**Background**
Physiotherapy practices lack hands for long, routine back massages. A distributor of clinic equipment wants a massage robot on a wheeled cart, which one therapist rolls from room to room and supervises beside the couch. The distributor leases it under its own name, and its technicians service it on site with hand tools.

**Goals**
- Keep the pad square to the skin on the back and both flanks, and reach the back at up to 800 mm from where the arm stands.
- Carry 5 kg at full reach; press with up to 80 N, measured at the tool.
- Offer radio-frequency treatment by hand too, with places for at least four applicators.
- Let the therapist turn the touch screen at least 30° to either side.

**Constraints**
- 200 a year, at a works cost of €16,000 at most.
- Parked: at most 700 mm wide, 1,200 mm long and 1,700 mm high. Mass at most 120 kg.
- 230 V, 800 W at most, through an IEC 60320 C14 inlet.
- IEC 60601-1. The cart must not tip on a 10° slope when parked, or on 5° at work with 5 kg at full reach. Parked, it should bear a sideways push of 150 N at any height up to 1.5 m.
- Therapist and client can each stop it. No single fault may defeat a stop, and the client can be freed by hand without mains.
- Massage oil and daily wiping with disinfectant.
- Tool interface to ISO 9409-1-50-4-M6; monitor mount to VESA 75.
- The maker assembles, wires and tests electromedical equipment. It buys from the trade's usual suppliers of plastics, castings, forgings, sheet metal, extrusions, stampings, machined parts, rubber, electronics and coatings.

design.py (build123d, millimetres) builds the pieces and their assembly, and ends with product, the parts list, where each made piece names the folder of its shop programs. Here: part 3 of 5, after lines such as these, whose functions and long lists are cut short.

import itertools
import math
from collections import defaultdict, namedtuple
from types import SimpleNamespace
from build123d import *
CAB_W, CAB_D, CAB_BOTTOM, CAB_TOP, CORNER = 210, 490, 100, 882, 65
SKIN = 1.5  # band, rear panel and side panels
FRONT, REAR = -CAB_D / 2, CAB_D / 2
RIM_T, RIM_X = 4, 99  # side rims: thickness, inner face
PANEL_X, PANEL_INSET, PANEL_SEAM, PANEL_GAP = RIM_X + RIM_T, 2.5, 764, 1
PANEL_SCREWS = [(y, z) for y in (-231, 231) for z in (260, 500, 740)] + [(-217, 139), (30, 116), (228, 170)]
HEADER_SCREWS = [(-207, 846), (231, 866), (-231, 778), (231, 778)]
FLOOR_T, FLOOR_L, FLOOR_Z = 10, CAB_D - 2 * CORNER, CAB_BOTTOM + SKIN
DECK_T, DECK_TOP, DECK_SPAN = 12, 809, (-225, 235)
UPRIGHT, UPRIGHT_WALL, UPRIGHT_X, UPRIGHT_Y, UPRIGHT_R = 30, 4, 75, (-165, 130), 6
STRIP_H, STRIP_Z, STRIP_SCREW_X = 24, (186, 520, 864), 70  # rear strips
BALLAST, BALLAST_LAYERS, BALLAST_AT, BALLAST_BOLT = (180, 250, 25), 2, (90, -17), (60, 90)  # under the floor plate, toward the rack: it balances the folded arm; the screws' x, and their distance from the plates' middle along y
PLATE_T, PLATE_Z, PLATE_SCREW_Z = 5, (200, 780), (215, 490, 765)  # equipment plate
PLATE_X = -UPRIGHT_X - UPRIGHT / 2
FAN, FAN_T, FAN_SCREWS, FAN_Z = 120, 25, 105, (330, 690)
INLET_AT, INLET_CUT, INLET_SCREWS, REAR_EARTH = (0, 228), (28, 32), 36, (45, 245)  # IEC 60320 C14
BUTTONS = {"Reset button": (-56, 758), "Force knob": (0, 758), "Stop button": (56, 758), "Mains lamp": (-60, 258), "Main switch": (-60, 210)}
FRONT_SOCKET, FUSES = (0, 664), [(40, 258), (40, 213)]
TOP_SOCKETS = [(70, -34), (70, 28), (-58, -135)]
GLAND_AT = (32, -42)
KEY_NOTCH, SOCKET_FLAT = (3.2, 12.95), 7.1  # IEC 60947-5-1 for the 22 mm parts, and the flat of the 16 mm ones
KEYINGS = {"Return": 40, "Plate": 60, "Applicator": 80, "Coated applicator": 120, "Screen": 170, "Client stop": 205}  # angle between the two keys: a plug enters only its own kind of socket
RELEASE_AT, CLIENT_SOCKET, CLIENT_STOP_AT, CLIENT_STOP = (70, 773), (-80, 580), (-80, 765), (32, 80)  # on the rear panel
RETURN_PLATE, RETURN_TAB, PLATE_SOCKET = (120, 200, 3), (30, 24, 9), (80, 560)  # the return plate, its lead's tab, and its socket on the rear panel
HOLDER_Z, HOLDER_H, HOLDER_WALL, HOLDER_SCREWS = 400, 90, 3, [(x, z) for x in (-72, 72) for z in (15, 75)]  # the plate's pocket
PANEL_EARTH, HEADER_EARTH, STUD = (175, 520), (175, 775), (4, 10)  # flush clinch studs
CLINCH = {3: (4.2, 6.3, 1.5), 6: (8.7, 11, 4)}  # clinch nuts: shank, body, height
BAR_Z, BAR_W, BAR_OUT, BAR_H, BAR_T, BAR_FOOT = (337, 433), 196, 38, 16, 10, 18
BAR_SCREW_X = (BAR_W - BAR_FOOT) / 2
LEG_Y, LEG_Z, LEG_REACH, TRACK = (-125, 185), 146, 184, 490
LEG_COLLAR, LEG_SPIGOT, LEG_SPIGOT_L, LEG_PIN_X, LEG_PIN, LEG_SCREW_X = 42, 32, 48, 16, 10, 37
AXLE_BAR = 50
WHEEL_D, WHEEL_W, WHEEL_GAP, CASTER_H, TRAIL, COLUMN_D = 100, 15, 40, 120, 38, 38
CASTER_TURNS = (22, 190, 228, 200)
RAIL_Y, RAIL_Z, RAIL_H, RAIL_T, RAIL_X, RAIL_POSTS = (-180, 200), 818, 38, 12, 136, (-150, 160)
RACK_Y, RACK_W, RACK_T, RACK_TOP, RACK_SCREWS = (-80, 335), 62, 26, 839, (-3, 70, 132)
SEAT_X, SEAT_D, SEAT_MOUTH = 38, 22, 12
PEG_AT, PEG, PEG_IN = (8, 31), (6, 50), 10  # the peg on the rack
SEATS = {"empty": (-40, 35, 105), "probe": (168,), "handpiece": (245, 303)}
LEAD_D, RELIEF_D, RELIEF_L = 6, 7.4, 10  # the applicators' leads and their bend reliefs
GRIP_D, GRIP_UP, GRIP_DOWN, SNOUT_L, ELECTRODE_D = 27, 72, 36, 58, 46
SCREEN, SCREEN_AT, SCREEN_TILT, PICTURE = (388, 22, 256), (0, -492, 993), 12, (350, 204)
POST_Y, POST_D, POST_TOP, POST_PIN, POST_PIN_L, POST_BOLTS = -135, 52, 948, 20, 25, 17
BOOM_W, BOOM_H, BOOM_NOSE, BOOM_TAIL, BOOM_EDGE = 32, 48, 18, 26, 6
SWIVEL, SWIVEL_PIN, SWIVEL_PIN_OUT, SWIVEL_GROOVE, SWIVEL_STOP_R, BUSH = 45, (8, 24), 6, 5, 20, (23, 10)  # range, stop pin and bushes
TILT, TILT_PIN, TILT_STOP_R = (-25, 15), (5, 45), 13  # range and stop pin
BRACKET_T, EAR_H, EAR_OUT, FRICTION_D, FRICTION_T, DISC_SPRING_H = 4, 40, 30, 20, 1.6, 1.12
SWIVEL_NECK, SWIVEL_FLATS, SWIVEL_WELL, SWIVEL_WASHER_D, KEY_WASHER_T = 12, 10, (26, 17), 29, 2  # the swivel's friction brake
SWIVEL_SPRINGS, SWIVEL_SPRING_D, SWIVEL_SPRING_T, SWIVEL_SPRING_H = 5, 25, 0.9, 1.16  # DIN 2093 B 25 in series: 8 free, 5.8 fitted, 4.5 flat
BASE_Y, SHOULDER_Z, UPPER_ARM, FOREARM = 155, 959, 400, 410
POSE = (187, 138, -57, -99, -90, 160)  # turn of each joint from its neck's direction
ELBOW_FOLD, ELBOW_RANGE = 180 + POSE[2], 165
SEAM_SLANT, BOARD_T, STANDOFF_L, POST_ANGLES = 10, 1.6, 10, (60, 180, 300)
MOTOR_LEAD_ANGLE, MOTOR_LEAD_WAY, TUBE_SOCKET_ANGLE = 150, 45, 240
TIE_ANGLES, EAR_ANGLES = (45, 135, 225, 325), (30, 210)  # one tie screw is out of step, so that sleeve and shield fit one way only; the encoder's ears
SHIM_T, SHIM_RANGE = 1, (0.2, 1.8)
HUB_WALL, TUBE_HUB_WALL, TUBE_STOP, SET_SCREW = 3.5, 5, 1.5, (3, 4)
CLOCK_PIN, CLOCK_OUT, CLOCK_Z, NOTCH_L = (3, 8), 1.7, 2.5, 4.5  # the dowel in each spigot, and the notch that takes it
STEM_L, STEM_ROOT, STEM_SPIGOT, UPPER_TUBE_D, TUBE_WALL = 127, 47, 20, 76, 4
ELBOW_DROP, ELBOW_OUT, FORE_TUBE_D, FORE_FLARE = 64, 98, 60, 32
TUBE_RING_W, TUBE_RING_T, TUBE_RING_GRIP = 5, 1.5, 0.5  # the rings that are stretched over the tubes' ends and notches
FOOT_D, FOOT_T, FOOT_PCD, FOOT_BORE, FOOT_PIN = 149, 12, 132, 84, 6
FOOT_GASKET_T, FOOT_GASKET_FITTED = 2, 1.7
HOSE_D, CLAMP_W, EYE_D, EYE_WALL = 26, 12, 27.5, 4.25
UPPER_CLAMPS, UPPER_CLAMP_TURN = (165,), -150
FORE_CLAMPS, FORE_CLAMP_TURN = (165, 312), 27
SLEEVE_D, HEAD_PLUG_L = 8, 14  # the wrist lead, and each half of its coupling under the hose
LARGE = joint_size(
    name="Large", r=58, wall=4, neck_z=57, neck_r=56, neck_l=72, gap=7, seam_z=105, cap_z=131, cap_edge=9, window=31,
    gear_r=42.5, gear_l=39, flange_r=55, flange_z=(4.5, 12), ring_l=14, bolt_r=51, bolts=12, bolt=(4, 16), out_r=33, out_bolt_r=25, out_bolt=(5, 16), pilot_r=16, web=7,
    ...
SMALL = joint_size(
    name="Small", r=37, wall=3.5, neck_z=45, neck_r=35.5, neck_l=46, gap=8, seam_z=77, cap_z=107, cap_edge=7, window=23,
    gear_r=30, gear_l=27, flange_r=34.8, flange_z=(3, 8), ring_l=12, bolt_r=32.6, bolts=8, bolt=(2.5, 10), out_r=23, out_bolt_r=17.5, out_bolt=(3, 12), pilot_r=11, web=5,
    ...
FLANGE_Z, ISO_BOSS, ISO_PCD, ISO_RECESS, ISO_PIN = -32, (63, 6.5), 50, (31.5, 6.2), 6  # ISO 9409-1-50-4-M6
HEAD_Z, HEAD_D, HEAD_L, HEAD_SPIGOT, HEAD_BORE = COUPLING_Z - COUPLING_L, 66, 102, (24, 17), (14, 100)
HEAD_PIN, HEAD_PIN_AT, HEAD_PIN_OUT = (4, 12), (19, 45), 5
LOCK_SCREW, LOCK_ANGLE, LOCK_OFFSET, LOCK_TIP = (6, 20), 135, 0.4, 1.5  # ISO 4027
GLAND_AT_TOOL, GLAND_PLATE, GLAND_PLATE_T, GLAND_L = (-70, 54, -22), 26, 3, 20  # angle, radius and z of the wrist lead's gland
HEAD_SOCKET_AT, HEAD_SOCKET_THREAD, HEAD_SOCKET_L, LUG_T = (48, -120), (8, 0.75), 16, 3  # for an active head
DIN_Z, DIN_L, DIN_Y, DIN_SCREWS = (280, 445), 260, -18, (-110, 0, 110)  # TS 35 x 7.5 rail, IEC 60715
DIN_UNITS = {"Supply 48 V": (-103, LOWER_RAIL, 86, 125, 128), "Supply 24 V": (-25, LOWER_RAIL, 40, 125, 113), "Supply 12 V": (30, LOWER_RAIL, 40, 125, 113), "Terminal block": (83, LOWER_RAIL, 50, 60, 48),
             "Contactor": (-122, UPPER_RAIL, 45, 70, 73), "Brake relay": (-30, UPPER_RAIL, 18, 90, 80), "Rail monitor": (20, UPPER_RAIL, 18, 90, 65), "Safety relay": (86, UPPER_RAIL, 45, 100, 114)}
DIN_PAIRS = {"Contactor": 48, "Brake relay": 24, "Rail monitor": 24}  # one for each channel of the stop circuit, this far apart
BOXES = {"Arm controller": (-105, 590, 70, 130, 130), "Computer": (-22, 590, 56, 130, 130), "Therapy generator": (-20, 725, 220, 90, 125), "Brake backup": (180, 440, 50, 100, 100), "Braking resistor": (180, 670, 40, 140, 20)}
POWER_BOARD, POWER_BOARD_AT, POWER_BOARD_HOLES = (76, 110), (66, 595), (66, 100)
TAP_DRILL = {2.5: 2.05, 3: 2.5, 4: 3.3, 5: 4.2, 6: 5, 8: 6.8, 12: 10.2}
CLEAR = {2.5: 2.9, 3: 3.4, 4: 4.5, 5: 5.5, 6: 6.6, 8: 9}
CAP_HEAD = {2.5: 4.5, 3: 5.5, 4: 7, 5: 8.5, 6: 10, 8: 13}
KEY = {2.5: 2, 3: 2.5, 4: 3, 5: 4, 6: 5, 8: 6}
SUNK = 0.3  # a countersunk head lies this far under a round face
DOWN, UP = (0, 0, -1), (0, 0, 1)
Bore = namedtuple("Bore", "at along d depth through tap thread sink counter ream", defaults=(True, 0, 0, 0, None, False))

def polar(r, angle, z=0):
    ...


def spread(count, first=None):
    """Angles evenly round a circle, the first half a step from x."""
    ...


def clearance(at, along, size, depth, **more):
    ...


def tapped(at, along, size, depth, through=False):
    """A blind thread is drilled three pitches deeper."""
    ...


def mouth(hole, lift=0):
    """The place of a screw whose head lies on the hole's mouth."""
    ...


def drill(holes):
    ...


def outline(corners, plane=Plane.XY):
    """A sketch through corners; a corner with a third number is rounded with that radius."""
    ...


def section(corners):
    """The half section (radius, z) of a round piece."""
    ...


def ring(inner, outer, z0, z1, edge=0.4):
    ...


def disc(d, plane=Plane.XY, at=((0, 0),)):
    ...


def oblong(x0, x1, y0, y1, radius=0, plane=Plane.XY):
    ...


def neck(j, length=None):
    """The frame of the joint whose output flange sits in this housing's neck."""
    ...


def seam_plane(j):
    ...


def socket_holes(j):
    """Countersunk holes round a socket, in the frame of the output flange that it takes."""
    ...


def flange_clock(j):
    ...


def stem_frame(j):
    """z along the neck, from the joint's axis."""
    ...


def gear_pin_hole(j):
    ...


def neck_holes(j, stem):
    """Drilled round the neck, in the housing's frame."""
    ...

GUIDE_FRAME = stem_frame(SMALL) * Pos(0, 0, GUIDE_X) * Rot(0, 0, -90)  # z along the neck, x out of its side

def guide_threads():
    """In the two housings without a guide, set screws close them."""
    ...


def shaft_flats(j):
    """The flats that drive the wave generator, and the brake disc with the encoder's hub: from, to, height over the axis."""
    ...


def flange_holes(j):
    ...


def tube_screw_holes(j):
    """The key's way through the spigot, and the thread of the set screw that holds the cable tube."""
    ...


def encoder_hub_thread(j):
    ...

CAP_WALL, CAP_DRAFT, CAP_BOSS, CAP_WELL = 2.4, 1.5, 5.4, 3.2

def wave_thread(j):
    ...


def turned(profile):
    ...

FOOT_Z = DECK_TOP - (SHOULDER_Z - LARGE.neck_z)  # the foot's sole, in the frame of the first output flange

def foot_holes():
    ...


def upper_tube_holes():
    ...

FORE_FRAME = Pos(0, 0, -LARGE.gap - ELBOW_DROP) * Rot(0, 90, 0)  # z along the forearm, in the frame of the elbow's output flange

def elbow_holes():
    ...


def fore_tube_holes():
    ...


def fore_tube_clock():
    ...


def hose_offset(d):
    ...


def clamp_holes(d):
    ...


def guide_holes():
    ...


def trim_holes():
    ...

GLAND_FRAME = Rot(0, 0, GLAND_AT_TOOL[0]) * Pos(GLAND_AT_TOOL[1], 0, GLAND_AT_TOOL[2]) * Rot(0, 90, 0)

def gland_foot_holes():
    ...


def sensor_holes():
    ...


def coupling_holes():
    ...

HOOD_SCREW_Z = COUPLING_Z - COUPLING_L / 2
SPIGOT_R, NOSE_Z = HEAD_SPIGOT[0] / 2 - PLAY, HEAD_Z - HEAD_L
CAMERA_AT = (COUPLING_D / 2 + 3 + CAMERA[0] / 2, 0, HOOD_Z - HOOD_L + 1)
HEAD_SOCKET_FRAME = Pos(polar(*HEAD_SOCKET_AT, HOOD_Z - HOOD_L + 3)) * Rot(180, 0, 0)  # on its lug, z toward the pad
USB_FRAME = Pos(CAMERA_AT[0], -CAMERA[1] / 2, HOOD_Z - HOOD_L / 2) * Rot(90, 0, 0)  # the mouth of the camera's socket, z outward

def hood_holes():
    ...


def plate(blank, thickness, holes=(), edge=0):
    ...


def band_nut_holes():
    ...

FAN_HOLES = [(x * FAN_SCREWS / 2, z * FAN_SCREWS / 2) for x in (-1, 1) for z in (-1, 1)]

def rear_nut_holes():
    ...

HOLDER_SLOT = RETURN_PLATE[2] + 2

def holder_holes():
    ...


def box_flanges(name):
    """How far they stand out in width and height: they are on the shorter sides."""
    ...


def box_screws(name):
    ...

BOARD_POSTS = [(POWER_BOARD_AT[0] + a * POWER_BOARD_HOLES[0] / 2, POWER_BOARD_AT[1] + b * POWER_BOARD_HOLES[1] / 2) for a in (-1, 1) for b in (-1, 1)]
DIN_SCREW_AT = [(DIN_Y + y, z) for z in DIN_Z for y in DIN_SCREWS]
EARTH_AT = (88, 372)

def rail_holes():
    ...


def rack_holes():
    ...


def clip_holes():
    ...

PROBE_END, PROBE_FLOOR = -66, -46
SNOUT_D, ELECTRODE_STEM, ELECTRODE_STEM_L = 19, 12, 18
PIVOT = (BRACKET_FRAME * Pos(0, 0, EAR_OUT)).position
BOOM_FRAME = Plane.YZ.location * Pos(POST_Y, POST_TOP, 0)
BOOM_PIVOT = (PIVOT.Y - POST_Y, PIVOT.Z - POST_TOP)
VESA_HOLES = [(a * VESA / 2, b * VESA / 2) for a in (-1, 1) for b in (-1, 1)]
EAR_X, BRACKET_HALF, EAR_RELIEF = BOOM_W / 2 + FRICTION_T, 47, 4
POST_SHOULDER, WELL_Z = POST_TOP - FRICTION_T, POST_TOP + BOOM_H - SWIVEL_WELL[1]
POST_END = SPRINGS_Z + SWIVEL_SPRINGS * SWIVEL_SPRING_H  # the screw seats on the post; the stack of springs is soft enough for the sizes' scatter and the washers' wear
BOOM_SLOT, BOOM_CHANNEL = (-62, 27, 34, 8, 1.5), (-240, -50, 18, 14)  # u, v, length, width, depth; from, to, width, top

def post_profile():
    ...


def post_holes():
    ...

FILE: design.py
def swivel_flats(room=0, plane=Plane.XY):
    """What is milled off both sides of the post's neck."""
    return [oblong(side * (SWIVEL_FLATS / 2 + room), side * SWIVEL_NECK, -SWIVEL_NECK, SWIVEL_NECK, plane=plane) for side in (-1, 1)]


def key_washer_blank():
    return disc(SWIVEL_SPRING_D) - (disc(SWIVEL_NECK + 0.2) - swivel_flats(0.1))


def make_swivel_key_washer():
    """Stands still on the post's flats, so that the friction washer slides on it, and no torque reaches the springs or the screw."""
    return plate(key_washer_blank(), KEY_WASHER_T)


def make_screen_post():
    with BuildPart() as part:
        revolve(section(post_profile()), Axis.Z)
        for flat in swivel_flats(plane=Plane.XY.offset(WELL_Z)):
            extrude(flat, POST_END - WELL_Z, dir=UP, mode=Mode.SUBTRACT)
        extrude(swivel_groove(), SWIVEL_GROOVE, dir=DOWN, mode=Mode.SUBTRACT)
        drill([h for holes in post_holes() for h in holes])
    return part.part


def boom_outline():
    u, v = BOOM_PIVOT
    return outline([(BOOM_TAIL, 0, 8), (BOOM_TAIL, BOOM_H, 18), (-30, BOOM_H, 120), (u - BOOM_NOSE, v + BOOM_NOSE - 1, 17), (u - BOOM_NOSE, v - BOOM_NOSE - 1, 16), (-30, 0, 120)])


def boom_holes():
    """The bracket's pivot and stop pin; the well of the swivel's brake; the swivel's stop pin."""
    return ([Bore((*BOOM_PIVOT, BOOM_W / 2), DOWN, 8.1, BOOM_W), Bore((BOOM_PIVOT[0] + TILT_STOP_R, BOOM_PIVOT[1], BOOM_W / 2), DOWN, TILT_PIN[0] + 0.1, BOOM_W)],
            [Bore((0, BOOM_H, 0), (0, -1, 0), SWIVEL_NECK + 1, BOOM_H - POST_PIN_L - 2, counter=SWIVEL_WELL)],
            [Bore((-SWIVEL_STOP_R, 0, 0), (0, 1, 0), SWIVEL_PIN[0], SWIVEL_PIN[1] - SWIVEL_PIN_OUT + 2, False, ream=True)])


def boom_slot(plane=Plane.XY):
    with BuildSketch(plane) as sketch:
        with Locations(BOOM_SLOT[:2]):
            SlotOverall(*BOOM_SLOT[2:4], rotation=4)
    return sketch.sketch


def boom_channel():
    u0, u1, width, top = BOOM_CHANNEL
    return oblong(u0, u1, -width / 2, width / 2, 6.5, Plane.XZ.offset(-top))


def make_cord_grip():
    """Sticks in the arm's channel; the lead runs along y."""
    with BuildPart() as part:
        extrude(oblong(-8, 8, -7, 7, 1, Plane.XZ), 5, both=True)
        extrude(disc(LEAD_D, Plane.XZ), 5, both=True, mode=Mode.SUBTRACT)
    return part.part


def arc_slot(plane, centre, radius, pin, first, last):
    """The way of a stop pin, between two angles."""
    with BuildSketch(plane) as sketch:
        with BuildLine(mode=Mode.PRIVATE) as path:
            CenterArc(centre, radius, first + 0.5, last - first - 1)
        SlotArc(path.edge(), pin + 0.4)
    return sketch.sketch


def swivel_groove():
    return arc_slot(Plane.XY.offset(POST_SHOULDER), (0, 0), SWIVEL_STOP_R, SWIVEL_PIN[0], 270 - SWIVEL, 270 + SWIVEL)


def tilt_slot(plane):
    """Seen with x across the ear and y along it."""
    return arc_slot(plane, (0, EAR_OUT), TILT_STOP_R, TILT_PIN[0], 90 + SCREEN_TILT - TILT[1], 90 + SCREEN_TILT - TILT[0])


def make_screen_arm():
    socket = turned([(0, 0), (BUSH[0] / 2 + 0.5, 0), (BUSH[0] / 2, 0.5), (BUSH[0] / 2, POST_PIN_L + 2), (0, POST_PIN_L + 2)])
    with BuildPart() as part:
        extrude(boom_outline(), BOOM_W / 2, both=True)
        fillet(part.edges().filter_by(Plane.XY), BOOM_EDGE)
        for side in (-1, 1):
            extrude(boom_slot(Plane.XY.offset(side * BOOM_W / 2)), BOOM_SLOT[4], both=True, mode=Mode.SUBTRACT)
        extrude(boom_channel(), 60, dir=(0, -1, 0), mode=Mode.SUBTRACT)
        add(socket.moved(Rot(-90, 0, 0)), mode=Mode.SUBTRACT)
        drill([h for holes in boom_holes() for h in holes])
    return part.part


def bracket_base():
    waist, slot = EAR_X - BRACKET_T, EAR_H / 2 + EAR_RELIEF
    quarter = [(waist, slot), (BRACKET_HALF, slot, 4), (BRACKET_HALF, BRACKET_HALF, 6)]
    half = [(x, -y, *r) for x, y, *r in quarter[::-1]] + quarter
    return outline(half + [(-x, y, *r) for x, y, *r in half[::-1]]) - disc(CLEAR[4], at=VESA_HOLES)


def make_tilt_bracket():
    t, waist = BRACKET_T, EAR_X - BRACKET_T
    with BuildPart() as part:
        extrude(bracket_base(), t, dir=UP)
        for side in (-1, 1):
            ear = [(waist - 1, 0), (EAR_X + t, 0, 2 * t), (EAR_X + t, EAR_OUT), (EAR_X, EAR_OUT), (EAR_X, t, t), (waist - 1, t)]
            extrude(outline([(side * x, z, *r) for x, z, *r in ear], Plane.XZ), EAR_H / 2, both=True)
            extrude(disc(EAR_H, Plane.YZ.offset(side * (EAR_X + t / 2)), [(0, EAR_OUT)]) & oblong(-EAR_H, EAR_H, EAR_OUT, 2 * EAR_OUT, plane=Plane.YZ.offset(side * (EAR_X + t / 2))), t / 2, both=True)
        extrude(disc(8.4, Plane.YZ, [(0, EAR_OUT)]), BRACKET_HALF, both=True, mode=Mode.SUBTRACT)
        extrude(tilt_slot(Plane.YZ), BRACKET_HALF, both=True, mode=Mode.SUBTRACT)
    return part.part


# ================================================================ bought electrics; panel parts have the panel's outer face at z = 0, and their buttons and knobs are drawn fast
def panel_part(thread, behind, head):
    with BuildPart() as part:
        revolve(outline([(0, -behind), (thread / 2 - 1, -behind), (thread / 2 - 1, -12), (thread / 2, -12), (thread / 2, 0), *head], Plane.XZ), Axis.Z)
        if thread == 22:
            extrude(oblong(0.1 - KEY_NOTCH[0] / 2, KEY_NOTCH[0] / 2 - 0.1, 0, KEY_NOTCH[1] - 0.2), 0.2 - SKIN)
        else:
            extrude(oblong(-thread, thread, SOCKET_FLAT - 0.1, thread), -behind, mode=Mode.SUBTRACT)
    return part.part


def make_stop_collar():
    return panel_part(22, 44, [(20, 0), (20, 5, 2), (13, 7), (13, 12), (0, 12)])


def make_mushroom():
    with BuildPart() as part:
        revolve(outline([(0, 12), (10, 12), (10, 17), (16, 18), (16, 29, 5), (0, 31)], Plane.XZ), Axis.Z)
    return part.part


def make_reset_button():
    return panel_part(22, 40, [(20, 0), (20, 5, 2), (10, 8), (10, 4), (8.5, 4), (8.5, 9, 1.5), (0, 9)])


def make_release_button():
    """Its guard ring stands above the button."""
    return panel_part(22, 40, [(15, 0), (15, 9, 1.5), (11, 9), (11, 3), (10, 3), (10, 6, 1), (0, 6)])


def make_client_stop():
    """A hand grip about z, with the button on top; the magnet in its flat side is at y = 0."""
    r, length = CLIENT_STOP[0] / 2, CLIENT_STOP[1]
    grip = outline([(0, 0), (5, 0), (r, 22, 20), (r, length, 3), (9, length), (9, length + 6), (r - 3, length + 7), (r - 3, length + 16, 4), (0, length + 17)], Plane.XZ)
    with BuildPart() as part:
        add(revolve(grip, Axis.Z, mode=Mode.PRIVATE).moved(Pos(0, r - 2)))
        split(bisect_by=Plane.XZ, keep=Keep.BOTTOM)
    return part.part


def make_force_knob():
    return panel_part(22, 36, [(19, 0), (19, 3), (17, 3), (16, 18, 3), (0, 18)])


def make_mains_lamp():
    return panel_part(22, 36, [(14, 0), (14, 4), (12, 4), (12, 12, 5), (0, 13)])


def make_main_switch():
    return panel_part(22, 44, [(21, 0), (21, 5, 1.5), (0, 5)])


def make_switch_knob():
    with BuildPart() as part:
        revolve(outline([(0, 5), (18, 5), (17, 14, 3), (0, 14)], Plane.XZ), Axis.Z)
        extrude(outline([(-4, 19, 3), (-2, -25, 1.5), (2, -25, 1.5), (4, 19, 3)], Plane.XY.offset(6)), 19)
    return part.part


def make_fuse_holder():
    return panel_part(16, 38, [(10, 0), (10, 3), (7.5, 3), (7, 10, 1.5), (0, 10)])


def key_ways(kind, room):
    return [oblong(4.2 - room, 5.2, -0.7 - room, 0.7 + room, plane=Plane(Pos(0, 0, -8) * Rot(0, 0, 90 + a))) for a in (0, KEYINGS[kind])]


def make_socket(kind):
    body = panel_part(16, 24, [(10, 0), (10, 4, 1), (5, 4), (5, -8), (0, -8)])
    with BuildPart() as part:
        add(body)
        for key in key_ways(kind, 0):
            extrude(key, 11)
    return part.part


def make_plug(kind):
    with BuildPart() as part:
        revolve(section([(0, -8), (5, -8, 0.5), (5, 4), (7.5, 4), (7.5, 10, 0.4), (6.5, 10), (6.5, 24), (8, 24, 0.5), (8, 32), (4.5, 48), (0, 48)]), Axis.Z)
        for key in key_ways(kind, 0.15):
            extrude(key, 11.5, mode=Mode.SUBTRACT)
    return part.part


def make_head_plug():
    """On the end of the generator's lead in the hose, which enters at z = 0."""
    return turned([(0, 0), (2.5, 0), (4.5, 7), (4.5, HEAD_PLUG_L), (2, HEAD_PLUG_L), (2, HEAD_PLUG_L + 8, 0.5), (0, HEAD_PLUG_L + 8)])


def make_wrist_lead_socket():
    """Takes the head plug, so that the wrist lead can be changed alone."""
    return turned([(2, HEAD_PLUG_L), (4.5, HEAD_PLUG_L, 0.5), (4.5, 2 * HEAD_PLUG_L - 5), (2.5, 2 * HEAD_PLUG_L), (0, 2 * HEAD_PLUG_L), (0, HEAD_PLUG_L + 9), (2, HEAD_PLUG_L + 9)])


def make_hose_gland():
    with BuildPart() as part:
        revolve(outline([(HOSE_D / 2 + 0.3, -12), (16, -12), (16, 0), (18.5, 0), (18.5, 28, 3), (HOSE_D / 2 + 0.3, 28)], Plane.XZ), Axis.Z)
        with BuildSketch():
            RegularPolygon(19, 6, major_radius=False)
            Circle(16, mode=Mode.SUBTRACT)
        extrude(amount=6)
    return part.part


def make_nut(d, flats, height):
    with BuildPart() as part:
        with BuildSketch():
            RegularPolygon(flats / 2, 6, major_radius=False)
            Circle(d / 2, mode=Mode.SUBTRACT)
        extrude(amount=height)
    return part.part


def fan_threads():
    return [tapped((*at, 0), UP, 4, FAN_T, True) for at in FAN_HOLES]

def make_fan():
    with BuildPart() as part:
        extrude(oblong(-FAN / 2, FAN / 2, -FAN / 2, FAN / 2, 6), FAN_T)
        extrude(disc(FAN - 5), FAN_T, mode=Mode.SUBTRACT)
        extrude(disc(42, Plane.XY.offset(1)), FAN_T - 3)
        for a in spread(4):
            extrude(oblong(0, FAN / 2, -2, 2, plane=Plane(Rot(0, 0, a) * Pos(0, 0, 1))), 3)
        for a in spread(7):
            extrude(oblong(18, FAN / 2 - 6, -12, 12, 2, Plane(Rot(0, 0, a) * Pos(0, 0, 13) * Rot(35, 0, 0))), 1.2)
        drill(fan_threads())
    return part.part


def inlet_threads():
    return [tapped((side * INLET_SCREWS / 2, 0, 0), UP, 3, 4, True) for side in (-1, 1)]


def make_mains_inlet():
    """Behind the panel; its nose looks through the opening."""
    w, h = INLET_CUT[0] / 2 - 0.3, INLET_CUT[1] / 2 - 0.3
    with BuildPart() as part:
        extrude(oblong(-w, w, -h, h, 2.5, Plane.XY.offset(-3)), 48)
        extrude(oblong(-24, 24, -h - 2, h + 2, 4), 4)
        extrude(outline([(-12, -8), (12, -8), (12, 3), (7, 8), (-7, 8), (-12, 3)], Plane.XY.offset(-3)), 16, mode=Mode.SUBTRACT)
        drill(inlet_threads())
    return part.part


def make_din_rail():
    """Along x, its back on z = 0."""
    half = [(13.5, 0), (13.5, 6.5), (17.5, 6.5), (17.5, 7.5), (12.5, 7.5), (12.5, 1)]
    with BuildPart() as part:
        extrude(outline(half + [(-y, z) for y, z in half[::-1]], Plane.YZ), DIN_L / 2, both=True)
        drill([clearance((x, 0, 1), DOWN, 4, 1) for x in DIN_SCREWS])
    return part.part


def make_din_unit(name):
    _, _, width, height, depth = DIN_UNITS[name]
    clip = [(20, 7.5), (20, 24), (18.8, 24), (18.8, 3.5), (17.8, 3.5), (17, 6.5), (17.6, 6.5), (17.6, 24), (16.6, 24), (16.6, 7.5)]
    with BuildPart() as part:
        extrude(outline([(-y, z) for y, z in clip] + clip[::-1] + [(height / 2, 7.5), (height / 2, depth + 7.5, 3), (-height / 2, depth + 7.5, 3), (-height / 2, 7.5)], Plane.YZ), width / 2, both=True)
    return part.part


def make_box_unit(name):
    (y, z, width, height, depth), (wider, higher) = BOXES[name], box_flanges(name)
    with BuildPart() as part:
        extrude(oblong(-width / 2, width / 2, -height / 2, height / 2, 3), depth)
        extrude(oblong(-width / 2 - wider, width / 2 + wider, -height / 2 - higher, height / 2 + higher, 3), 2)
        drill([clearance((u - y, v - z, 2), DOWN, 4, 2) for u, v in box_screws(name)])
    return part.part


def make_screw(standard, d, length):
    """ISO 4762, 7380, 10642 or 4026; the shank points to -z."""
    r, key = d / 2, KEY[d] * (1 if standard == 4762 else 0.5 if standard == 4026 else 0.8)
    head = {4762: [(r, 0), (CAP_HEAD[d] / 2, 0), (CAP_HEAD[d] / 2, d, 0.1 * d)], 7380: [(r, 0), (0.95 * d, 0), (0.95 * d, 0.08 * d), (0.75 * d, 0.35 * d), (0.42 * d, 0.55 * d)], 10642: [(r, -0.62 * d), (1.12 * d, 0)], 4026: [(r, 0)]}[standard]
    top = head[-1][1]
    with BuildPart() as part:
        revolve(section([(0, -length), (r, -length, 0.12 * d), *head, (0, top)]), Axis.Z)
        with BuildSketch(Plane.XY.offset(top)):
            RegularPolygon(key / 2, 6, major_radius=False)
        extrude(amount=-0.45 * d, mode=Mode.SUBTRACT)
    return part.part


def make_dowel(d, length):
    return turned([(0, 0), (d / 2, 0, d / 10), (d / 2, length, d / 10), (0, length)])


def make_leg_pin():
    with BuildPart() as part:
        add(make_dowel(LEG_PIN, AXLE_BAR))
        drill([Bore((0, 0, AXLE_BAR), DOWN, TAP_DRILL[6], 14, False)])
    return part.part


def make_pivot_nut():
    with BuildPart() as part:
        add(make_nut(8, 13, 6.8))
        revolve(section([(4, 6.8), (6.1, 6.8), (5.2, 9.2), (4, 9.2)]), Axis.Z)
    return part.part


def make_friction_washer(shaft, outside):
    return turned(ring(shaft / 2 + 0.2, outside / 2, 0, FRICTION_T, 0.1))


def make_disc_spring(shaft, outside, thickness, height):
    """DIN 2093, as tightened."""
    bore, r = shaft / 2 + 0.1, outside / 2
    return turned([(bore, height - thickness), (r - 0.5, 0), (r, 0), (r, thickness), (bore + 0.5, height), (bore, height)])


def make_swivel_bush():
    return turned(ring(POST_PIN / 2 + 0.01, BUSH[0] / 2 + 0.03, 0, BUSH[1], 0.3))


def make_clinch_nut(d):
    shank, body, height = CLINCH[d]
    return turned([(d / 2, -0.9), (shank / 2, -0.9), (shank / 2, 0), (body / 2, 0), (body / 2, height), (d / 2, height)])


def make_earth_stud():
    return turned([(0, 0), (STUD[0] / 2, 0), (STUD[0] / 2, STUD[1], 0.45), (0, STUD[1])])


def make_earth_lug():
    with BuildPart() as part:
        extrude(disc(9) + oblong(-2, 2, -14, 0) - disc(4.3), 1, dir=UP)
        extrude(oblong(-2.5, 2.5, -18, -9, 1), 5)
    return part.part


# ================================================================ where everything sits
places, bodies, joins, pieces = defaultdict(list), defaultdict(list, cart=[]), [], {}


def fit(name, body, *where):
    """Copies of a piece on a body; gives their names."""
    names = [f"{name}-{len(places[name]) + k + 1}" for k in range(len(where))]
    places[name] += where
    bodies[body] += names
    return names


def way(place, local=UP):
    return [round(v, 6) for v in (place * Pos(local)).position - place.position]


def spot(place, *local):
    return [round(v, 3) for v in (place * Pos(*local)).position]


def put(names, source=None, travel=60):
    return {"put": names, "from": list(source), "travel": travel} if source else {"put": names}


def group(name, steps, source, travel):
    return [{"group": name, "steps": steps}, put(["@" + name], source, travel)]


SCREW_KINDS = {4762: "Cap screw", 7380: "Button screw", 10642: "Countersunk screw"}


def screws(standard, d, length, body, where, lift=0, then=None, name=None):
    """Fits screws, and gives the steps that drive them: one for each direction. then: their way on, out of the cabinet.
    All that move with the arm, and all cap and countersunk screws, go in with thread lock. name: a screw of a kind of its own, locked by a nylon patch."""
    steps = defaultdict(list)
    if not name:
        name = f"{SCREW_KINDS[standard]} M{d}x{length}" + ", thread lock" * (body != "cart" or standard != 7380)
        pieces[name] = {"bought": f"ISO{standard} M{d}x{length}", "finish": "blackened steel" if standard == 4762 or d in (3, 8) else "stainless steel"}
    for place in where:
        steps[tuple(way(place))] += fit(name, body, place)
    lift += length + 2
    return [{"put": names, "path": [[v * lift for v in source], then]} if then else put(names, source, lift) for source, names in steps.items()]


def seats(frame, holes):
    """Where screw heads bear in these holes."""
    return [frame * mouth(h, -SUNK if h.sink else -h.counter[1] if h.counter else 0) for h in holes]


def set_screw(body, tip):
    """A set screw whose point bears at this place; z points back along it."""
    d, length = SET_SCREW
    name = f"Set screw M{d}x{length}, thread lock"
    pieces[name] = {"bought": f"ISO4026 M{d}x{length}", "finish": "blackened steel"}
    return put(fit(name, body, tip * Pos(0, 0, length)), way(tip), length + 2)


def clock_pin(body, frame, hole, host):
    """The dowel in a spigot."""
    place = frame * mouth(hole, CLOCK_OUT - CLOCK_PIN[1])
    pin = fit("Clocking dowel", body, place)
    joins.append([*pin, host, "press"])
    return put(pin, way(place), CLOCK_PIN[1] + 2)


def radial_screws(j, body, frame):
    return screws(10642, *j.radial, body, seats(frame, socket_holes(j)))


# ---------------------------------------------------------------- the arm's frames: H a housing, O its output flange
O1 = Pos(0, BASE_Y, SHOULDER_Z - LARGE.neck_z)
H1 = O1 * Rot(0, 0, POSE[0])
O2 = H1 * neck(LARGE)
H2 = O2 * Rot(0, 0, POSE[1])
H3 = H2 * Pos(UPPER_ARM, 0, 0) * Rot(0, 0, 180)
O3 = H3 * Rot(0, 0, POSE[2])
H4 = O3 * Pos(FOREARM, 0, SMALL.neck_z - LARGE.gap - ELBOW_DROP) * Rot(0, 180, 0)
O4 = H4 * Rot(0, 0, POSE[3])
H5 = O4 * neck(SMALL).inverse()
O5 = H5 * Rot(0, 0, POSE[4])
H6 = O5 * neck(SMALL).inverse()
O6 = H6 * Rot(0, 0, POSE[5])
UPPER_FRAME = H2 * stem_frame(LARGE)
# name, size, housing, its frame and body, the output's frame and body, whether the housing is the moving side
AXES = [("base", LARGE, "Shoulder housing", H1, "shoulder", O1, "cart", True), ("shoulder", LARGE, "Arm housing", H2, "upper arm", O2, "shoulder", True),
        ("elbow", LARGE, "Arm housing", H3, "upper arm", O3, "forearm", False), ("wrist 1", SMALL, "Wrist housing", H4, "forearm", O4, "wrist 1 link", False),
        ("wrist 2", SMALL, "Wrist housing", H5, "wrist 1 link", O5, "wrist 2 link", False), ("wrist 3", SMALL, "Wrist housing", H6, "wrist 2 link", O6, "tool", False)]
joints, couples, drives, joint_steps, cap_steps = [], [], [], [], []
JOINT_SPEED = 180
# The controller's limits, from the pose as drawn. The elbow has the arm's whole range. The other joints turn a full circle each way in themselves; on this cart
# the base stops short of the handpieces and the hose's gland, the shoulder short of the screen's arm and with the upper arm level, and the wrists where their lead still has slack with all three at their ends
LIMITS = {"base": [-140, 75], "shoulder": [-30, 132], "elbow": [-ELBOW_RANGE - ELBOW_FOLD, ELBOW_RANGE - ELBOW_FOLD], "wrist 1": [-150, 60], "wrist 2": [-120, 120], "wrist 3": [-195, 135]}

for name, j, shell, H, link, O, output, housing_moves in AXES:
    rotor_body, back, front = f"{name} rotor", way(H), way(H, DOWN)
    on = lambda piece, body, *where: fit(f"{j.name} {piece}", body, *where)
    posts = lambda z: [H * Pos(polar(j.post_r, a, z)) for a in POST_ANGLES]
    on_flat = lambda holes: set_screw(rotor_body, H * mouth(holes[0], shaft_flats(j)[0][2] - j.hub_r))
    spline, flexspline, wave = on("circular spline", link, H), on("flexspline", output, O), on("wave generator", rotor_body, H)
    sleeve, stator, shaft, rotor = on("motor sleeve", link, H), on("stator", link, H), on("rotor shaft", rotor_body, H), on("rotor", rotor_body, H)
    bearings = [on("bearing outer ring", link, H * Pos(0, 0, z)) + on("bearing inner ring", rotor_body, H * Pos(0, 0, z)) for z in (j.front_bearing, j.shield_z)]
    shaft_seal, tube_seal = on("shaft seal", link, H * Pos(0, 0, j.seal_z)), on("tube seal", rotor_body, H * Pos(0, 0, j.front - 0.5 - j.tube_seal[2]))
    shield, brake, brake_disc = on("bearing shield", link, H), on("brake", link, H), on("brake disc", rotor_body, H)
    bush = on("lead bush", link, H * Pos(polar(j.post_r, MOTOR_LEAD_ANGLE)))
    hub, motor_target, output_target = on("encoder hub", rotor_body, H), on("motor encoder target", rotor_body, H), on("output encoder target", output, O)
    tube_bearing = on("tube bearing outer ring", rotor_body, H * Pos(0, 0, j.tube_bearing_z)) + on("tube bearing inner ring", output, O * Pos(0, 0, j.tube_bearing_z))
    flange, tube, seam = on("output flange", output, O), on("cable tube", output, O), on("seam ring", output, O)
    hub_shim, tube_shim = on("hub shim", rotor_body, H * Pos(0, 0, j.rear)), on("tube shim", output, O * Pos(0, 0, j.tube_z[0] - SHIM_T))
    # both bearings are pressed on the bare shaft by their inner rings; the wave generator goes on in the open, and the reducer over it
    module = [put(sleeve), put(stator, back, 40), *group(f"{name} rotor", [put(shaft), put(rotor, back, 70), put(bearings[1], back, 50), put(bearings[0], front, 40)], back, 80),
              put(on("wave spring", link, H), back, 40), put(shield, back, 50), put(bush, back, 20), put(shaft_seal, front, 30),
              *group(f"{name} wave generator", [put(wave), put(tube_seal, front, 10)], front, 25), on_flat(wave_thread(j)), put(spline + flexspline, front, 40),
              *screws(4762, *j.tie, link, [H * Pos(polar(j.tie_r, a, j.brake_z)) for a in TIE_ANGLES]),
              put(brake + brake_disc, back, 35),
              *group(f"{name} encoder hub", [put(hub), put(tube_bearing, back, 10), put(motor_target, back, 10), put(hub_shim, front, 10)], back, 20), on_flat(encoder_hub_thread(j)),
              put(on("brake standoff", link, *posts(j.brake_z + 3)), back, 25)]
    shell_copy, gear_pin = fit(shell, link, H), on("reducer dowel", link, H * mouth(gear_pin_hole(j)[0], -j.gear_pin[1] / 2))
    joint_steps.append([
        put(shell_copy), put(gear_pin, front, 20), *([clock_pin(link, H, neck_holes(j, True)[-1], *shell_copy)] if shell == "Arm housing" else []), *group(f"{name} drive", module, front, j.cap_z),
        *screws(4762, *j.bolt, link, [H * Pos(polar(j.bolt_r, a, j.flange_z[0])) * Rot(180, 0, 0) for a in spread(j.bolts)]),
        *group(f"{name} output", [put(flange), clock_pin(output, O, *flange_clock(j), *flange), put(seam, back, 20)], front, 30),
        *screws(4762, *j.out_bolt, output, seats(O, flange_holes(j))),
        put(tube_shim, back, j.cap_z + 20), *group(f"{name} cable tube", [put(tube), put(output_target, back, 10)], back, j.cap_z + 20), set_screw(output, O * mouth(tube_screw_holes(j)[1], -TUBE_HUB_WALL)),
        put(on("encoder stator", link, H), back, 30), *screws(7380, 3, 6, link, [H * Pos(polar(j.post_r, a, j.brake_top + 2)) for a in EAR_ANGLES], 10),
        put(on("drive board", link, H * Pos(0, 0, j.board_z)), back, 30), put(fit("Board standoff", link, *posts(j.board_z + BOARD_T)), back, 20)])
    seal, lid = on("cap gasket", link, H * seam_plane(j).location), on("cap", link, H)
    cap_steps += [put(seal, back, 50), put(lid, back, 50), *screws(7380, 3, 8, link, posts(j.boss_z + CAP_WALL), 25, name="Cap sealing screw")]
    joins += [[*a, *b, "glue"] for a, b in ((stator, sleeve), (rotor, shaft), (motor_target, hub), (output_target, tube), (tube_bearing[:1], hub), (seal, shell_copy))]
    joins += [[*a, *b, "press"] for a, b in ((seam, flange), (bush, shield), (shaft_seal, sleeve), (tube_seal, wave), (gear_pin, shell_copy), *[(rings[1:], shaft) for rings in bearings])]
    joints += [{"name": name, "type": "hinge", "on": output if housing_moves else link, "moves": link if housing_moves else output, "at": spot(H, 0, 0, 0), "axis": back, "range": LIMITS[name]},
               {"name": rotor_body, "type": "hinge", "on": link, "moves": rotor_body, "at": spot(H, 0, 0, j.rotor_z), "axis": back}]
    couples.append({"follows": rotor_body, "drive": name, "ratio": j.ratio if housing_moves else -j.ratio, "between": wave + flexspline, "unit": True})
    # large joints: 1.3 N m x 120 at 77 %, within the reducer's 140 N m of average torque
    drives.append({"joint": name, "by": stator + rotor, "rated": j.rated, "peak": j.peak, "speed": JOINT_SPEED, "brake": True})

# ---------------------------------------------------------------- frame, welded (MIG) and then powder coated
RIGHT, LEFT, AHEAD, BEHIND = (1, 0, 0), (-1, 0, 0), (0, -1, 0), (0, 1, 0)
side_at = lambda x: Plane.YZ.offset(x).location
facing = lambda at, normal: Plane(at, z_dir=normal).location
REAR_FRAME = Plane.XZ.offset(-REAR).location  # z points inward
floor, deck = fit("Floor plate", "cart", Pos(0, 0, FLOOR_Z)), fit("Deck", "cart", Pos(0, 0, DECK_TOP - DECK_T))
uprights = fit("Upright", "cart", *[Pos(side * UPRIGHT_X, y, FLOOR_Z + FLOOR_T) * Rot(0, 0, 90 + 90 * side) for side in (-1, 1) for y in UPRIGHT_Y])
rims = fit("Side rim", "cart", side_at(RIM_X), side_at(-RIM_X - RIM_T))
axles = fit("Axle bar", "cart", *[Pos(0, y, LEG_Z) for y in LEG_Y])
strips = fit("Rear strip", "cart", *[REAR_FRAME * Pos(0, z, SKIN) for z in STRIP_Z])
band, corner = fit("Band", "cart", Pos()), fit("Rear corner", "cart", Pos())
joins += [[a, b, "weld"] for a in uprights for b in floor + deck] + [[a, b, "weld"] for a in rims for b in floor + deck + axles + strips + band + corner]
rail_nuts = [fit("Clinch nut M6", "cart", *[facing((side * RIM_X, y, RAIL_Z), (-side, 0, 0)) for y in RAIL_POSTS]) for side in (1, -1)]
trim_nuts = fit("Clinch nut M3", "cart", *[facing(Vector(h.at) - (0, 0, SKIN), DOWN) for h in band_nut_holes()])
joins += [[nut, sheet, "press"] for sheet, nuts in zip(rims + band, rail_nuts + [trim_nuts]) for nut in nuts]
order = [put(floor), put(uprights, UP), put(deck, UP), *group("right rim", [put(rims[:1]), put(rail_nuts[0], LEFT, 10)], RIGHT, 60), put(axles, LEFT, 220),
         *group("left rim", [put(rims[1:]), put(rail_nuts[1], RIGHT, 10)], LEFT, 60), *group("band", [put(band), put(trim_nuts, DOWN, 10)], AHEAD, 520), put(strips, BEHIND), put(corner, BEHIND, 100)]
grommets = fit("Deck grommet", "cart", Pos(0, BASE_Y, DECK_TOP)), fit("Post grommet", "cart", Pos(0, POST_Y, CAB_TOP))
order += [put(grommets[0], UP, 95), put(grommets[1], UP, 10)]
joins += [[*grommet, *sheet, "press"] for grommet, sheet in zip(grommets, (deck, band))]

# ---------------------------------------------------------------- legs and casters
for k, (side, end) in enumerate(((1, -1), (-1, -1), (1, 1), (-1, 1))):
    root = Pos(side * RIM_X, LEG_Y[end > 0], LEG_Z) * Rot(0, 0, 90 - 90 * side)
    leg = fit("Left-hand outrigger" if side * end > 0 else "Right-hand outrigger", "cart", root)
    pin = fit("Leg pin", "cart", root * Pos(-LEG_PIN_X, 0, -AXLE_BAR / 2))
    stand = Pos(side * TRACK / 2, LEG_Y[end > 0] + end * LEG_REACH, 0) * Rot(0, 0, CASTER_TURNS[k])
    hub, fork, wheel = stand * Pos(TRAIL, 0, WHEEL_D / 2) * Rot(90, 0, 0), f"caster {k + 1}", f"wheel {k + 1}"
    caster = fit("Caster stem", "cart", stand) + fit("Caster fork", fork, stand) + fit("Caster pedal", fork, stand) + fit("Caster wheels", wheel, hub) + fit("Caster hub cap", wheel, hub, hub * Rot(180, 0, 0))
    order += [*group(f"leg {k + 1}", [put(leg), put(caster, DOWN, 30)], (side, 0, 0), 60),
              *screws(4762, 8, 25, "cart", [root * Pos(-LEG_SCREW_X, 0, AXLE_BAR / 2)], 35, [side * 200, 0, 0]), {"put": pin, "path": [[0, 0, AXLE_BAR + 30], [side * 200, 0, 0]]}]
    joins.append([*pin, axles[end > 0], "glue"])  # m6 in the one H7 hole that is reamed through both, with retaining compound
    joints += [{"name": fork, "type": "hinge", "on": "cart", "moves": fork, "at": spot(stand, 0, 0, CASTER_H - 20), "axis": UP}, {"name": wheel, "type": "hinge", "on": fork, "moves": wheel, "at": spot(hub, 0, 0, 0), "axis": way(hub)}]
for layer in range(BALLAST_LAYERS):
    order.append(put(fit("Ballast plate", "cart", Pos(*BALLAST_AT, FLOOR_Z - (layer + 1) * BALLAST[2])), DOWN))
order += screws(4762, 8, 60, "cart", [facing((BALLAST_BOLT[0], BALLAST_AT[1] + step * BALLAST_BOLT[1], FLOOR_Z - BALLAST_LAYERS * BALLAST[2]), DOWN) for step in (-1, 1)])

# ---------------------------------------------------------------- what the band carries
on_front = lambda x, z: Plane.XZ.offset(-FRONT).location * Pos(x, z)
on_top = lambda x, y: Pos(x, y, CAB_TOP)
on_back = lambda x, z: Plane((x, REAR, z), x_dir=LEFT, z_dir=BEHIND).location


def panel_mount(names, thread, place, reach=45):
    """A part goes in from outside, and its nut on from inside."""
    return [put([n for name in names for n in fit(name, "cart", place)], way(place), 50), put(fit(f"Panel nut M{thread}", "cart", place * Pos(0, 0, -SKIN) * Rot(180, 0, 0)), way(place, DOWN), reach)]


order += [put(fit("Cable bar", "cart", *[Pos(0, FRONT, z - BAR_H / 2) for z in BAR_Z]), AHEAD), *[step for side in (-1, 1) for step in screws(7380, 5, 10, "cart", [facing((side * BAR_SCREW_X, FRONT + SKIN, z), BEHIND) for z in BAR_Z], 25, [side * 60, 0, 0])]]
for name, at in BUTTONS.items():
    order += panel_mount([name] + {"Stop button": ["Stop mushroom"], "Main switch": ["Main switch knob"]}.get(name, []), 22, on_front(*at))
for at in FUSES:
    order += panel_mount(["Fuse holder"], 16, on_front(*at))
SOCKET_FRAMES = [on_front(*FRONT_SOCKET)] + [on_top(*at) for at in TOP_SOCKETS] + [on_back(*CLIENT_SOCKET), on_back(*PLATE_SOCKET)]
SOCKET_KINDS, UNDER_DECK = ("Return", "Coated applicator", "Applicator", "Screen", "Client stop", "Plate"), CAB_TOP - DECK_TOP + DECK_T + 20
for kind, place in zip(SOCKET_KINDS, SOCKET_FRAMES[:-2]):
    order += panel_mount([f"{kind} socket"], 16, place, UNDER_DECK)
order += panel_mount(["Hose gland"], 32, on_top(*GLAND_AT), UNDER_DECK)
order += [put(fit("Screen post", "cart", Pos(0, POST_Y, 0)), UP, 90), *screws(4762, 8, 25, "cart", [facing(Vector(0, POST_Y) + polar(POST_BOLTS, a, DECK_TOP - DECK_T), DOWN) for a in spread(3)])]

# ---------------------------------------------------------------- equipment plate
GEAR_FRAME = side_at(PLATE_X)
on_plate = lambda y, z, out=0: GEAR_FRAME * Pos(y, z, out)
rails = fit("DIN rail", "cart", *[on_plate(DIN_Y, z) for z in DIN_Z])
wiring = [put(fit("Equipment plate", "cart", side_at(PLATE_X - PLATE_T))), put(rails, RIGHT), *screws(7380, 4, 6, "cart", [on_plate(*at, 1) for at in DIN_SCREW_AT])]
for name, (y, z, *_) in DIN_UNITS.items():
    for unit in fit(name, "cart", *[on_plate(y + step, z) for step in ((0, DIN_PAIRS[name]) if name in DIN_PAIRS else (0,))]):
        wiring.append(put([unit], RIGHT, 30))
        joins.append([unit, rails[DIN_Z.index(z)], "snap"])  # by the unit's own spring clip
for name, (y, z, *_) in BOXES.items():
    wiring += [put(fit(name, "cart", on_plate(y, z)), RIGHT), *screws(7380, 4, 6, "cart", [on_plate(*at, 2) for at in box_screws(name)])]
wiring += [put(fit("Board standoff", "cart", *[on_plate(*at) for at in BOARD_POSTS]), RIGHT), put(fit("Power board", "cart", on_plate(*POWER_BOARD_AT, STANDOFF_L)), RIGHT),
           *screws(7380, 3, 8, "cart", [on_plate(*at, STANDOFF_L + BOARD_T) for at in BOARD_POSTS]),
           put(fit("Earth lug", "cart", on_plate(*EARTH_AT)), RIGHT), *screws(7380, 4, 6, "cart", [on_plate(*EARTH_AT, 1)])]
order += [*group("equipment", wiring, LEFT, 200), *screws(7380, 4, 10, "cart", [facing((PLATE_X - PLATE_T, y, z), LEFT) for y in UPRIGHT_Y for z in PLATE_SCREW_Z])]
FRAME_EARTH = side_at(-PLATE_X) * Pos(UPRIGHT_Y[1], PLATE_SCREW_Z[1])  # the coat is masked under every earth lug
order += [put(fit("Earth lug", "cart", FRAME_EARTH), RIGHT), *screws(7380, 4, 6, "cart", [FRAME_EARTH * Pos(0, 0, 1)])]

# ---------------------------------------------------------------- arm, from the foot outward
dowel = fit("Foot dowel", "cart", O1 * Pos(polar(FOOT_PCD / 2, 0, FOOT_Z - 7)))
joins.append([*dowel, *deck, "press"])  # every pressed dowel is m6 in H7, with retaining compound
order += [put(dowel, UP, 100), put(fit("Foot", "cart", O1), UP, 100), *screws(4762, 8, 25, "cart", seats(O1, foot_holes()[:4])), put(fit("Foot gasket", "cart", on_top(0, BASE_Y)), UP, 30)]
foot_screws = radial_screws(LARGE, "cart", O1)
order += group("base and shoulder", [*joint_steps[0], *group("shoulder joint", joint_steps[1], way(O2), 30), *radial_screws(LARGE, "shoulder", O2)], UP, 30) + foot_screws
for side in (1, -1):
    half = on_top(0, BASE_Y) * Pos(0, 0, FOOT_GASKET_FITTED) * Rot(0, 0, 90 - 90 * side)
    order += [put(fit("Trim half", "cart", half), (side, 0, 0), 100), *screws(7380, 3, 8, "cart", seats(half, trim_holes()), 10)]
upper_holes, fore_holes, FORE = upper_tube_holes(), fore_tube_holes(), O3 * FORE_FRAME
upper_tube, upper_rings = fit("Upper arm tube", "upper arm", UPPER_FRAME), fit("Upper arm seam ring", "upper arm", *[UPPER_FRAME * Pos(0, 0, z) for z in (STEM_L, UPPER_ARM - STEM_L - TUBE_RING_W)])
fore_tube, fore_ring = fit("Forearm tube", "forearm", FORE), fit("Forearm seam ring", "forearm", FORE * Pos(0, 0, ELBOW_OUT))
joins += [[seam, *upper_tube, "press"] for seam in upper_rings] + [[*fore_ring, *fore_tube, "press"]]
order += [*group("upper arm tube", [put(upper_tube), put(upper_rings[:1], way(UPPER_FRAME, DOWN), 10), put(upper_rings[1:], way(UPPER_FRAME), 10)], way(UPPER_FRAME), 30),
          *screws(10642, 4, 10, "upper arm", seats(UPPER_FRAME, upper_holes[:6]))]
order += [*group("elbow joint", joint_steps[2], way(UPPER_FRAME), 30), *screws(10642, 4, 10, "upper arm", seats(UPPER_FRAME, upper_holes[6:12]))]
order += [put(fit("Elbow", "forearm", O3), way(O3, DOWN), 30), *radial_screws(LARGE, "forearm", O3), clock_pin("forearm", O3, elbow_holes()[-1], "Elbow-1")]
order += [*group("forearm tube", [put(fore_tube), put(fore_ring, way(FORE, DOWN), 10)], way(FORE), 30), *screws(10642, 4, 10, "forearm", seats(FORE, fore_holes[:6])), clock_pin("forearm", FORE, *fore_tube_clock(), "Forearm tube-1")]
for k, (source, body, frame) in enumerate(((way(FORE), "forearm", H4 * neck(SMALL)), (way(O4, DOWN), "wrist 1 link", O4), (way(O5, DOWN), "wrist 2 link", O5))):
    order += [*group(f"wrist {k + 1} joint", joint_steps[3 + k], source, 30), *radial_screws(SMALL, body, frame)]
order += cap_steps

# ---------------------------------------------------------------- tool
OUTWARD, (hood_screws, camera_screws) = way(O6, DOWN), hood_holes()
tool_flange, tool_pin = fit("Tool flange", "tool", O6), fit("Tool dowel", "tool", O6 * Pos(ISO_PCD / 2, 0, FLANGE_Z - 6))
usb_plug, gland = fit("Camera plug", "tool", O6 * USB_FRAME), O6 * GLAND_FRAME
head, pad = fit("Head body", "tool", O6), fit("Massage pad", "tool", O6)
coupling, head_pin = fit("Head coupling", "tool", O6), fit("Head dowel", "tool", O6 * Pos(polar(*HEAD_PIN_AT, HEAD_Z - HEAD_PIN_OUT)))
head_lock = O6 * Rot(0, 0, LOCK_ANGLE) * Pos(SPIGOT_R - LOCK_SCREW[0] / 2 + LOCK_OFFSET, 0, HOOD_SCREW_Z) * Rot(0, 90, 0)
head_socket, guide = O6 * HEAD_SOCKET_FRAME, H5 * GUIDE_FRAME
joins += [[*tool_pin, *tool_flange, "press"], [*head_pin, *coupling, "press"], [*usb_plug, "Depth camera-1", "press"], [*pad, *head, "glue"]]  # silicone adhesive
order += [put(tool_flange, OUTWARD, 20), *radial_screws(SMALL, "tool", O6), put(tool_pin, OUTWARD, 15), put(fit("Force sensor", "tool", O6), OUTWARD, 20), *screws(4762, 6, 16, "tool", seats(O6, sensor_holes())),
          *group("coupling", [put(coupling), put(head_pin, OUTWARD, 15)], OUTWARD, 20), *screws(4762, 6, 16, "tool", seats(O6, coupling_holes())),
          *group("camera", [put(fit("Camera housing", "tool", O6)), put(fit("Depth camera", "tool", O6 * Pos(CAMERA_AT)), OUTWARD, 30), *screws(7380, 3, 8, "tool", seats(O6, camera_screws)),
                            put(fit("Head socket", "tool", head_socket), OUTWARD, 20), put(fit("Head socket nut", "tool", head_socket * Pos(0, 0, -LUG_T) * Rot(180, 0, 0)), way(O6), 30)], OUTWARD, 40),
          *screws(7380, 3, 10, "tool", seats(O6, hood_screws)), put(usb_plug, way(O6 * USB_FRAME), 30),
          *group("lead bracket", [put(fit("Lead bracket", "tool", O6)), put(fit("Cable gland", "tool", gland), way(gland), 15),
                                  put(fit("Gland nut", "tool", gland * Pos(0, 0, -GLAND_PLATE_T) * Rot(180, 0, 0)), way(gland, DOWN), 35)], way(gland), 30),
          *screws(7380, 3, 8, "tool", seats(O6, gland_foot_holes())),
          *group("head", [put(head), put(pad, OUTWARD, 30)], OUTWARD, 35), put(fit("Head lock screw", "tool", head_lock), way(head_lock), 35),
          put(fit("Lead guide", "wrist 1 link", guide), way(guide, RIGHT), 15), *screws(7380, 3, 8, "wrist 1 link", seats(guide, guide_holes())),
          *[set_screw(body, H * mouth(hole, -SET_SCREW[1] - SUNK)) for body, H in (("forearm", H4), ("wrist 2 link", H6)) for hole in guide_threads()]]
UPPER_EYES = [UPPER_FRAME * Rot(0, 0, UPPER_CLAMP_TURN) * Pos(0, 0, z) for z in UPPER_CLAMPS]
FORE_EYES = [FORE * Rot(0, 0, FORE_CLAMP_TURN) * Pos(0, 0, z) for z in FORE_CLAMPS]
for name, body, d, eyes in (("Upper hose clamp", "upper arm", UPPER_TUBE_D, UPPER_EYES), ("Fore hose clamp", "forearm", FORE_TUBE_D, FORE_EYES)):
    order += [put(fit(name, body, *eyes), way(eyes[0], RIGHT), 10), *screws(7380, 4, 8, body, [seat for eye in eyes for seat in seats(eye, clamp_holes(d))])]
hose_end = fit("Hose end", "forearm", FORE_EYES[-1] * Pos(hose_offset(FORE_TUBE_D), 0, 0))
order.append({"put": hose_end, "path": [[13 * v for v in way(FORE)], [40 * v for v in way(FORE_EYES[-1], RIGHT)]]})
joins.append([*hose_end, f"Fore hose clamp-{len(FORE_EYES)}", "glue"])

# ---------------------------------------------------------------- covers, rails and rack
INLET_FRAME, REAR_STUD = REAR_FRAME * Pos(*INLET_AT, SKIN), REAR_FRAME * Pos(*REAR_EARTH, SKIN)
on_rear = lambda x, z: facing((x, REAR, z), BEHIND)
rear_panel, rear_seal = fit("Rear panel", "cart", REAR_FRAME), fit("Rear seal", "cart", REAR_FRAME * Pos(0, 0, SKIN))
HOLDER_FRAME = on_back(0, HOLDER_Z)
RETURN_FRAME = HOLDER_FRAME * Pos(0, HOLDER_WALL, HOLDER_WALL + HOLDER_SLOT / 2)
holder, return_plate = fit("Plate holder", "cart", HOLDER_FRAME), fit("Return plate", "cart", RETURN_FRAME)
holder_nuts = fit("Clinch nut M3", "cart", *[REAR_FRAME * Pos(h.at) for h in rear_nut_holes()])
order += group("rear panel", [put(rear_panel), put(rear_seal, AHEAD, 10), *panel_mount(["Brake release button"], 22, on_back(*RELEASE_AT)), *panel_mount(["Client stop socket"], 16, SOCKET_FRAMES[-2]),
                              *panel_mount(["Plate socket"], 16, SOCKET_FRAMES[-1]), put(holder_nuts, AHEAD, 10), put(holder, BEHIND, 20), *screws(7380, 3, 8, "cart", seats(HOLDER_FRAME, holder_holes())),
                              put(fit("Fan", "cart", *[REAR_FRAME * Pos(0, z, SKIN) for z in FAN_Z]), AHEAD), put(fit("Mains inlet", "cart", INLET_FRAME), AHEAD),
                              *screws(7380, 4, 10, "cart", [on_rear(x, z + rise) for z in FAN_Z for x, rise in FAN_HOLES]),
                              *screws(7380, 3, 6, "cart", [on_rear(INLET_AT[0] + side * INLET_SCREWS / 2, INLET_AT[1]) for side in (-1, 1)]),
                              *screws(7380, 4, 10, "cart", [on_rear(*REAR_EARTH)]), put(fit("Earth lug", "cart", REAR_STUD), AHEAD), put(fit("Earth nut", "cart", REAR_STUD * Pos(0, 0, 1)), AHEAD)], BEHIND, 60)
order += screws(7380, 4, 6, "cart", [on_rear(side * STRIP_SCREW_X, z) for z in STRIP_Z for side in (-1, 1)])
CLIENT_FRAME = Pos(CLIENT_STOP_AT[0], REAR, CLIENT_STOP_AT[1])
client_stop = fit("Client stop switch", "cart", CLIENT_FRAME)
order += [put(client_stop, BEHIND, 20), {"put": return_plate, "path": [[0, 0, HOLDER_H], [0, 60, 0]]}]

joins += [[*rear_seal, *rear_panel, "glue"], [*client_stop, *rear_panel, "magnet"], [*return_plate, *holder, "rests"], *[[nut, *rear_panel, "press"] for nut in holder_nuts]]
panel_lugs = []


def earthed(name, side, sheet, at, tail):
    """A side cover with its earth stud, built aside. tail: the way that the lug points."""
    inside = Plane((side * PANEL_X, *at), x_dir=Vector(tail).cross(Vector(side, 0, 0)), z_dir=(-side, 0, 0)).location
    cover, stud = fit(name, "cart", sheet), fit("Earth stud", "cart", inside * Pos(0, 0, -SKIN))
    joins.append([*stud, *cover, "press"])
    panel_lugs.append(inside)
    return {"group": cover[0], "steps": [put(cover), put(stud, (side, 0, 0), 15), put(fit("Earth lug", "cart", inside), way(inside), 15), put(fit("Earth nut", "cart", inside * Pos(0, 0, 1)), way(inside), 15)]}


for side in (1, -1):
    out, sheet = (side, 0, 0), side_at(PANEL_X if side > 0 else -PANEL_X - SKIN)
    rail = Pos(side * RAIL_X, 0, RAIL_Z) * Rot(0, 90 - 90 * side, 0) * side_at(0)
    panel, header = earthed("Side panel", side, sheet, PANEL_EARTH, DOWN), earthed("Header panel", side, sheet, HEADER_EARTH, BEHIND)
    order += [panel, {"put": ["@" + panel["group"]], "path": [[side * 2.2, 0, 0], [0, 0, 90], [side * 60, 0, 0]]}, header, put(["@" + header["group"]], out),
              *screws(7380, 4, 6, "cart", [facing((side * (PANEL_X + SKIN), y, z), out) for y, z in PANEL_SCREWS + HEADER_SCREWS]),
              put(fit("Rail spacer", "cart", *[facing((side * PANEL_X, y, RAIL_Z), out) for y in RAIL_POSTS]), out), put(fit("Side rail", "cart", rail), out), *screws(4762, 6, 45, "cart", seats(rail, rail_holes()[:2]))]
RACK_FRAME = Pos(RAIL_X + RAIL_T, 0, RACK_TOP - RACK_T)
CLIP_FRAME = RACK_FRAME * Pos(0, SEATS["probe"][0], 0)
PROBE_FRAME, GRIP_FRAMES = CLIP_FRAME * Pos(SEAT_X + 8, 0, RACK_T), [RACK_FRAME * Pos(SEAT_X, y, RACK_T) for y in SEATS["handpiece"]]
rack, clip, probe = fit("Rack", "cart", RACK_FRAME), fit("Probe clip", "cart", CLIP_FRAME), fit("Probe", "cart", PROBE_FRAME)
relief, peg = fit("Bend relief", "cart", PROBE_FRAME * Pos(0, 0, PROBE_END)), fit("Rack peg", "cart", RACK_FRAME * Pos(*PEG_AT, RACK_T - PEG_IN))
order += [*group("rack", [put(rack), put(peg, UP, 15)], RIGHT, 60), *screws(4762, 6, 35, "cart", seats(RACK_FRAME, rack_holes()[:3])), put(clip, RIGHT), *screws(4762, 4, 20, "cart", seats(CLIP_FRAME, clip_holes())),
          *group("probe", [put(probe), put(fit("Lead terminal", "cart", PROBE_FRAME * Pos(0, 0, PROBE_FLOOR)), DOWN, 30), put(relief, DOWN, 15)], UP, 100)]
joins += [[*probe, *clip, "rests"], [*relief, *probe, "glue"], [*peg, *rack, "press"]]
for colour, place in zip(("Black", "White"), GRIP_FRAMES):
    snout = place * Pos(SNOUT_L, 0, GRIP_UP) * Rot(0, 90, 0)
    grip, tip, relief = fit(f"{colour} handpiece", "cart", place), fit(f"{colour} electrode", "cart", snout), fit("Bend relief", "cart", place * Pos(0, 0, -GRIP_DOWN))
    # the lead is drawn out through the snout for crimping
    wired = group(f"{colour} electrode", [put(tip), put(fit("Lead terminal", "cart", snout * Pos(0, 0, -ELECTRODE_STEM_L)), LEFT, 10)], RIGHT, 35)
    order += group(f"{colour} applicator", [put(grip), *wired, put(relief, DOWN, 15)], UP, 70)
    joins += [[*tip, *grip, "glue"], [*relief, *grip, "glue"], [*grip, *rack, "rests"]]
for kind, place in zip(SOCKET_KINDS, SOCKET_FRAMES):
    plug = fit(f"{kind} plug", "cart", place)
    order.append(put(plug, way(place), 15))
    joins.append([*plug, plug[0].replace("plug", "socket"), "press"])  # the plug holds by its own push-pull latch
HEAD_PLUG_AT = (45, 103, 1221)
lead_socket, head_plug = (fit(name, "forearm", Pos(HEAD_PLUG_AT)) for name in ("Wrist lead socket", "Head plug"))
order += [put(lead_socket, DOWN, 20), put(head_plug, DOWN, 20)]
joins.append([*head_plug, *lead_socket, "press"])

# ---------------------------------------------------------------- screen
pivot = lambda x, normal: facing(PIVOT + Vector(x, 0, 0), normal)
boom = fit("Screen arm", "screen arm", BOOM_FRAME)
swivel_pin = fit("Swivel stop pin", "screen arm", Pos(0, POST_Y - SWIVEL_STOP_R, POST_TOP - SWIVEL_PIN_OUT))
tilt_pin = fit("Tilt stop pin", "screen arm", facing(PIVOT + Vector(-TILT_PIN[1] / 2, TILT_STOP_R, 0), RIGHT))
bushes = fit("Swivel bush", "screen arm", *[Pos(0, POST_Y, POST_TOP + z) for z in (POST_PIN_L - BUSH[1], 0.5)])
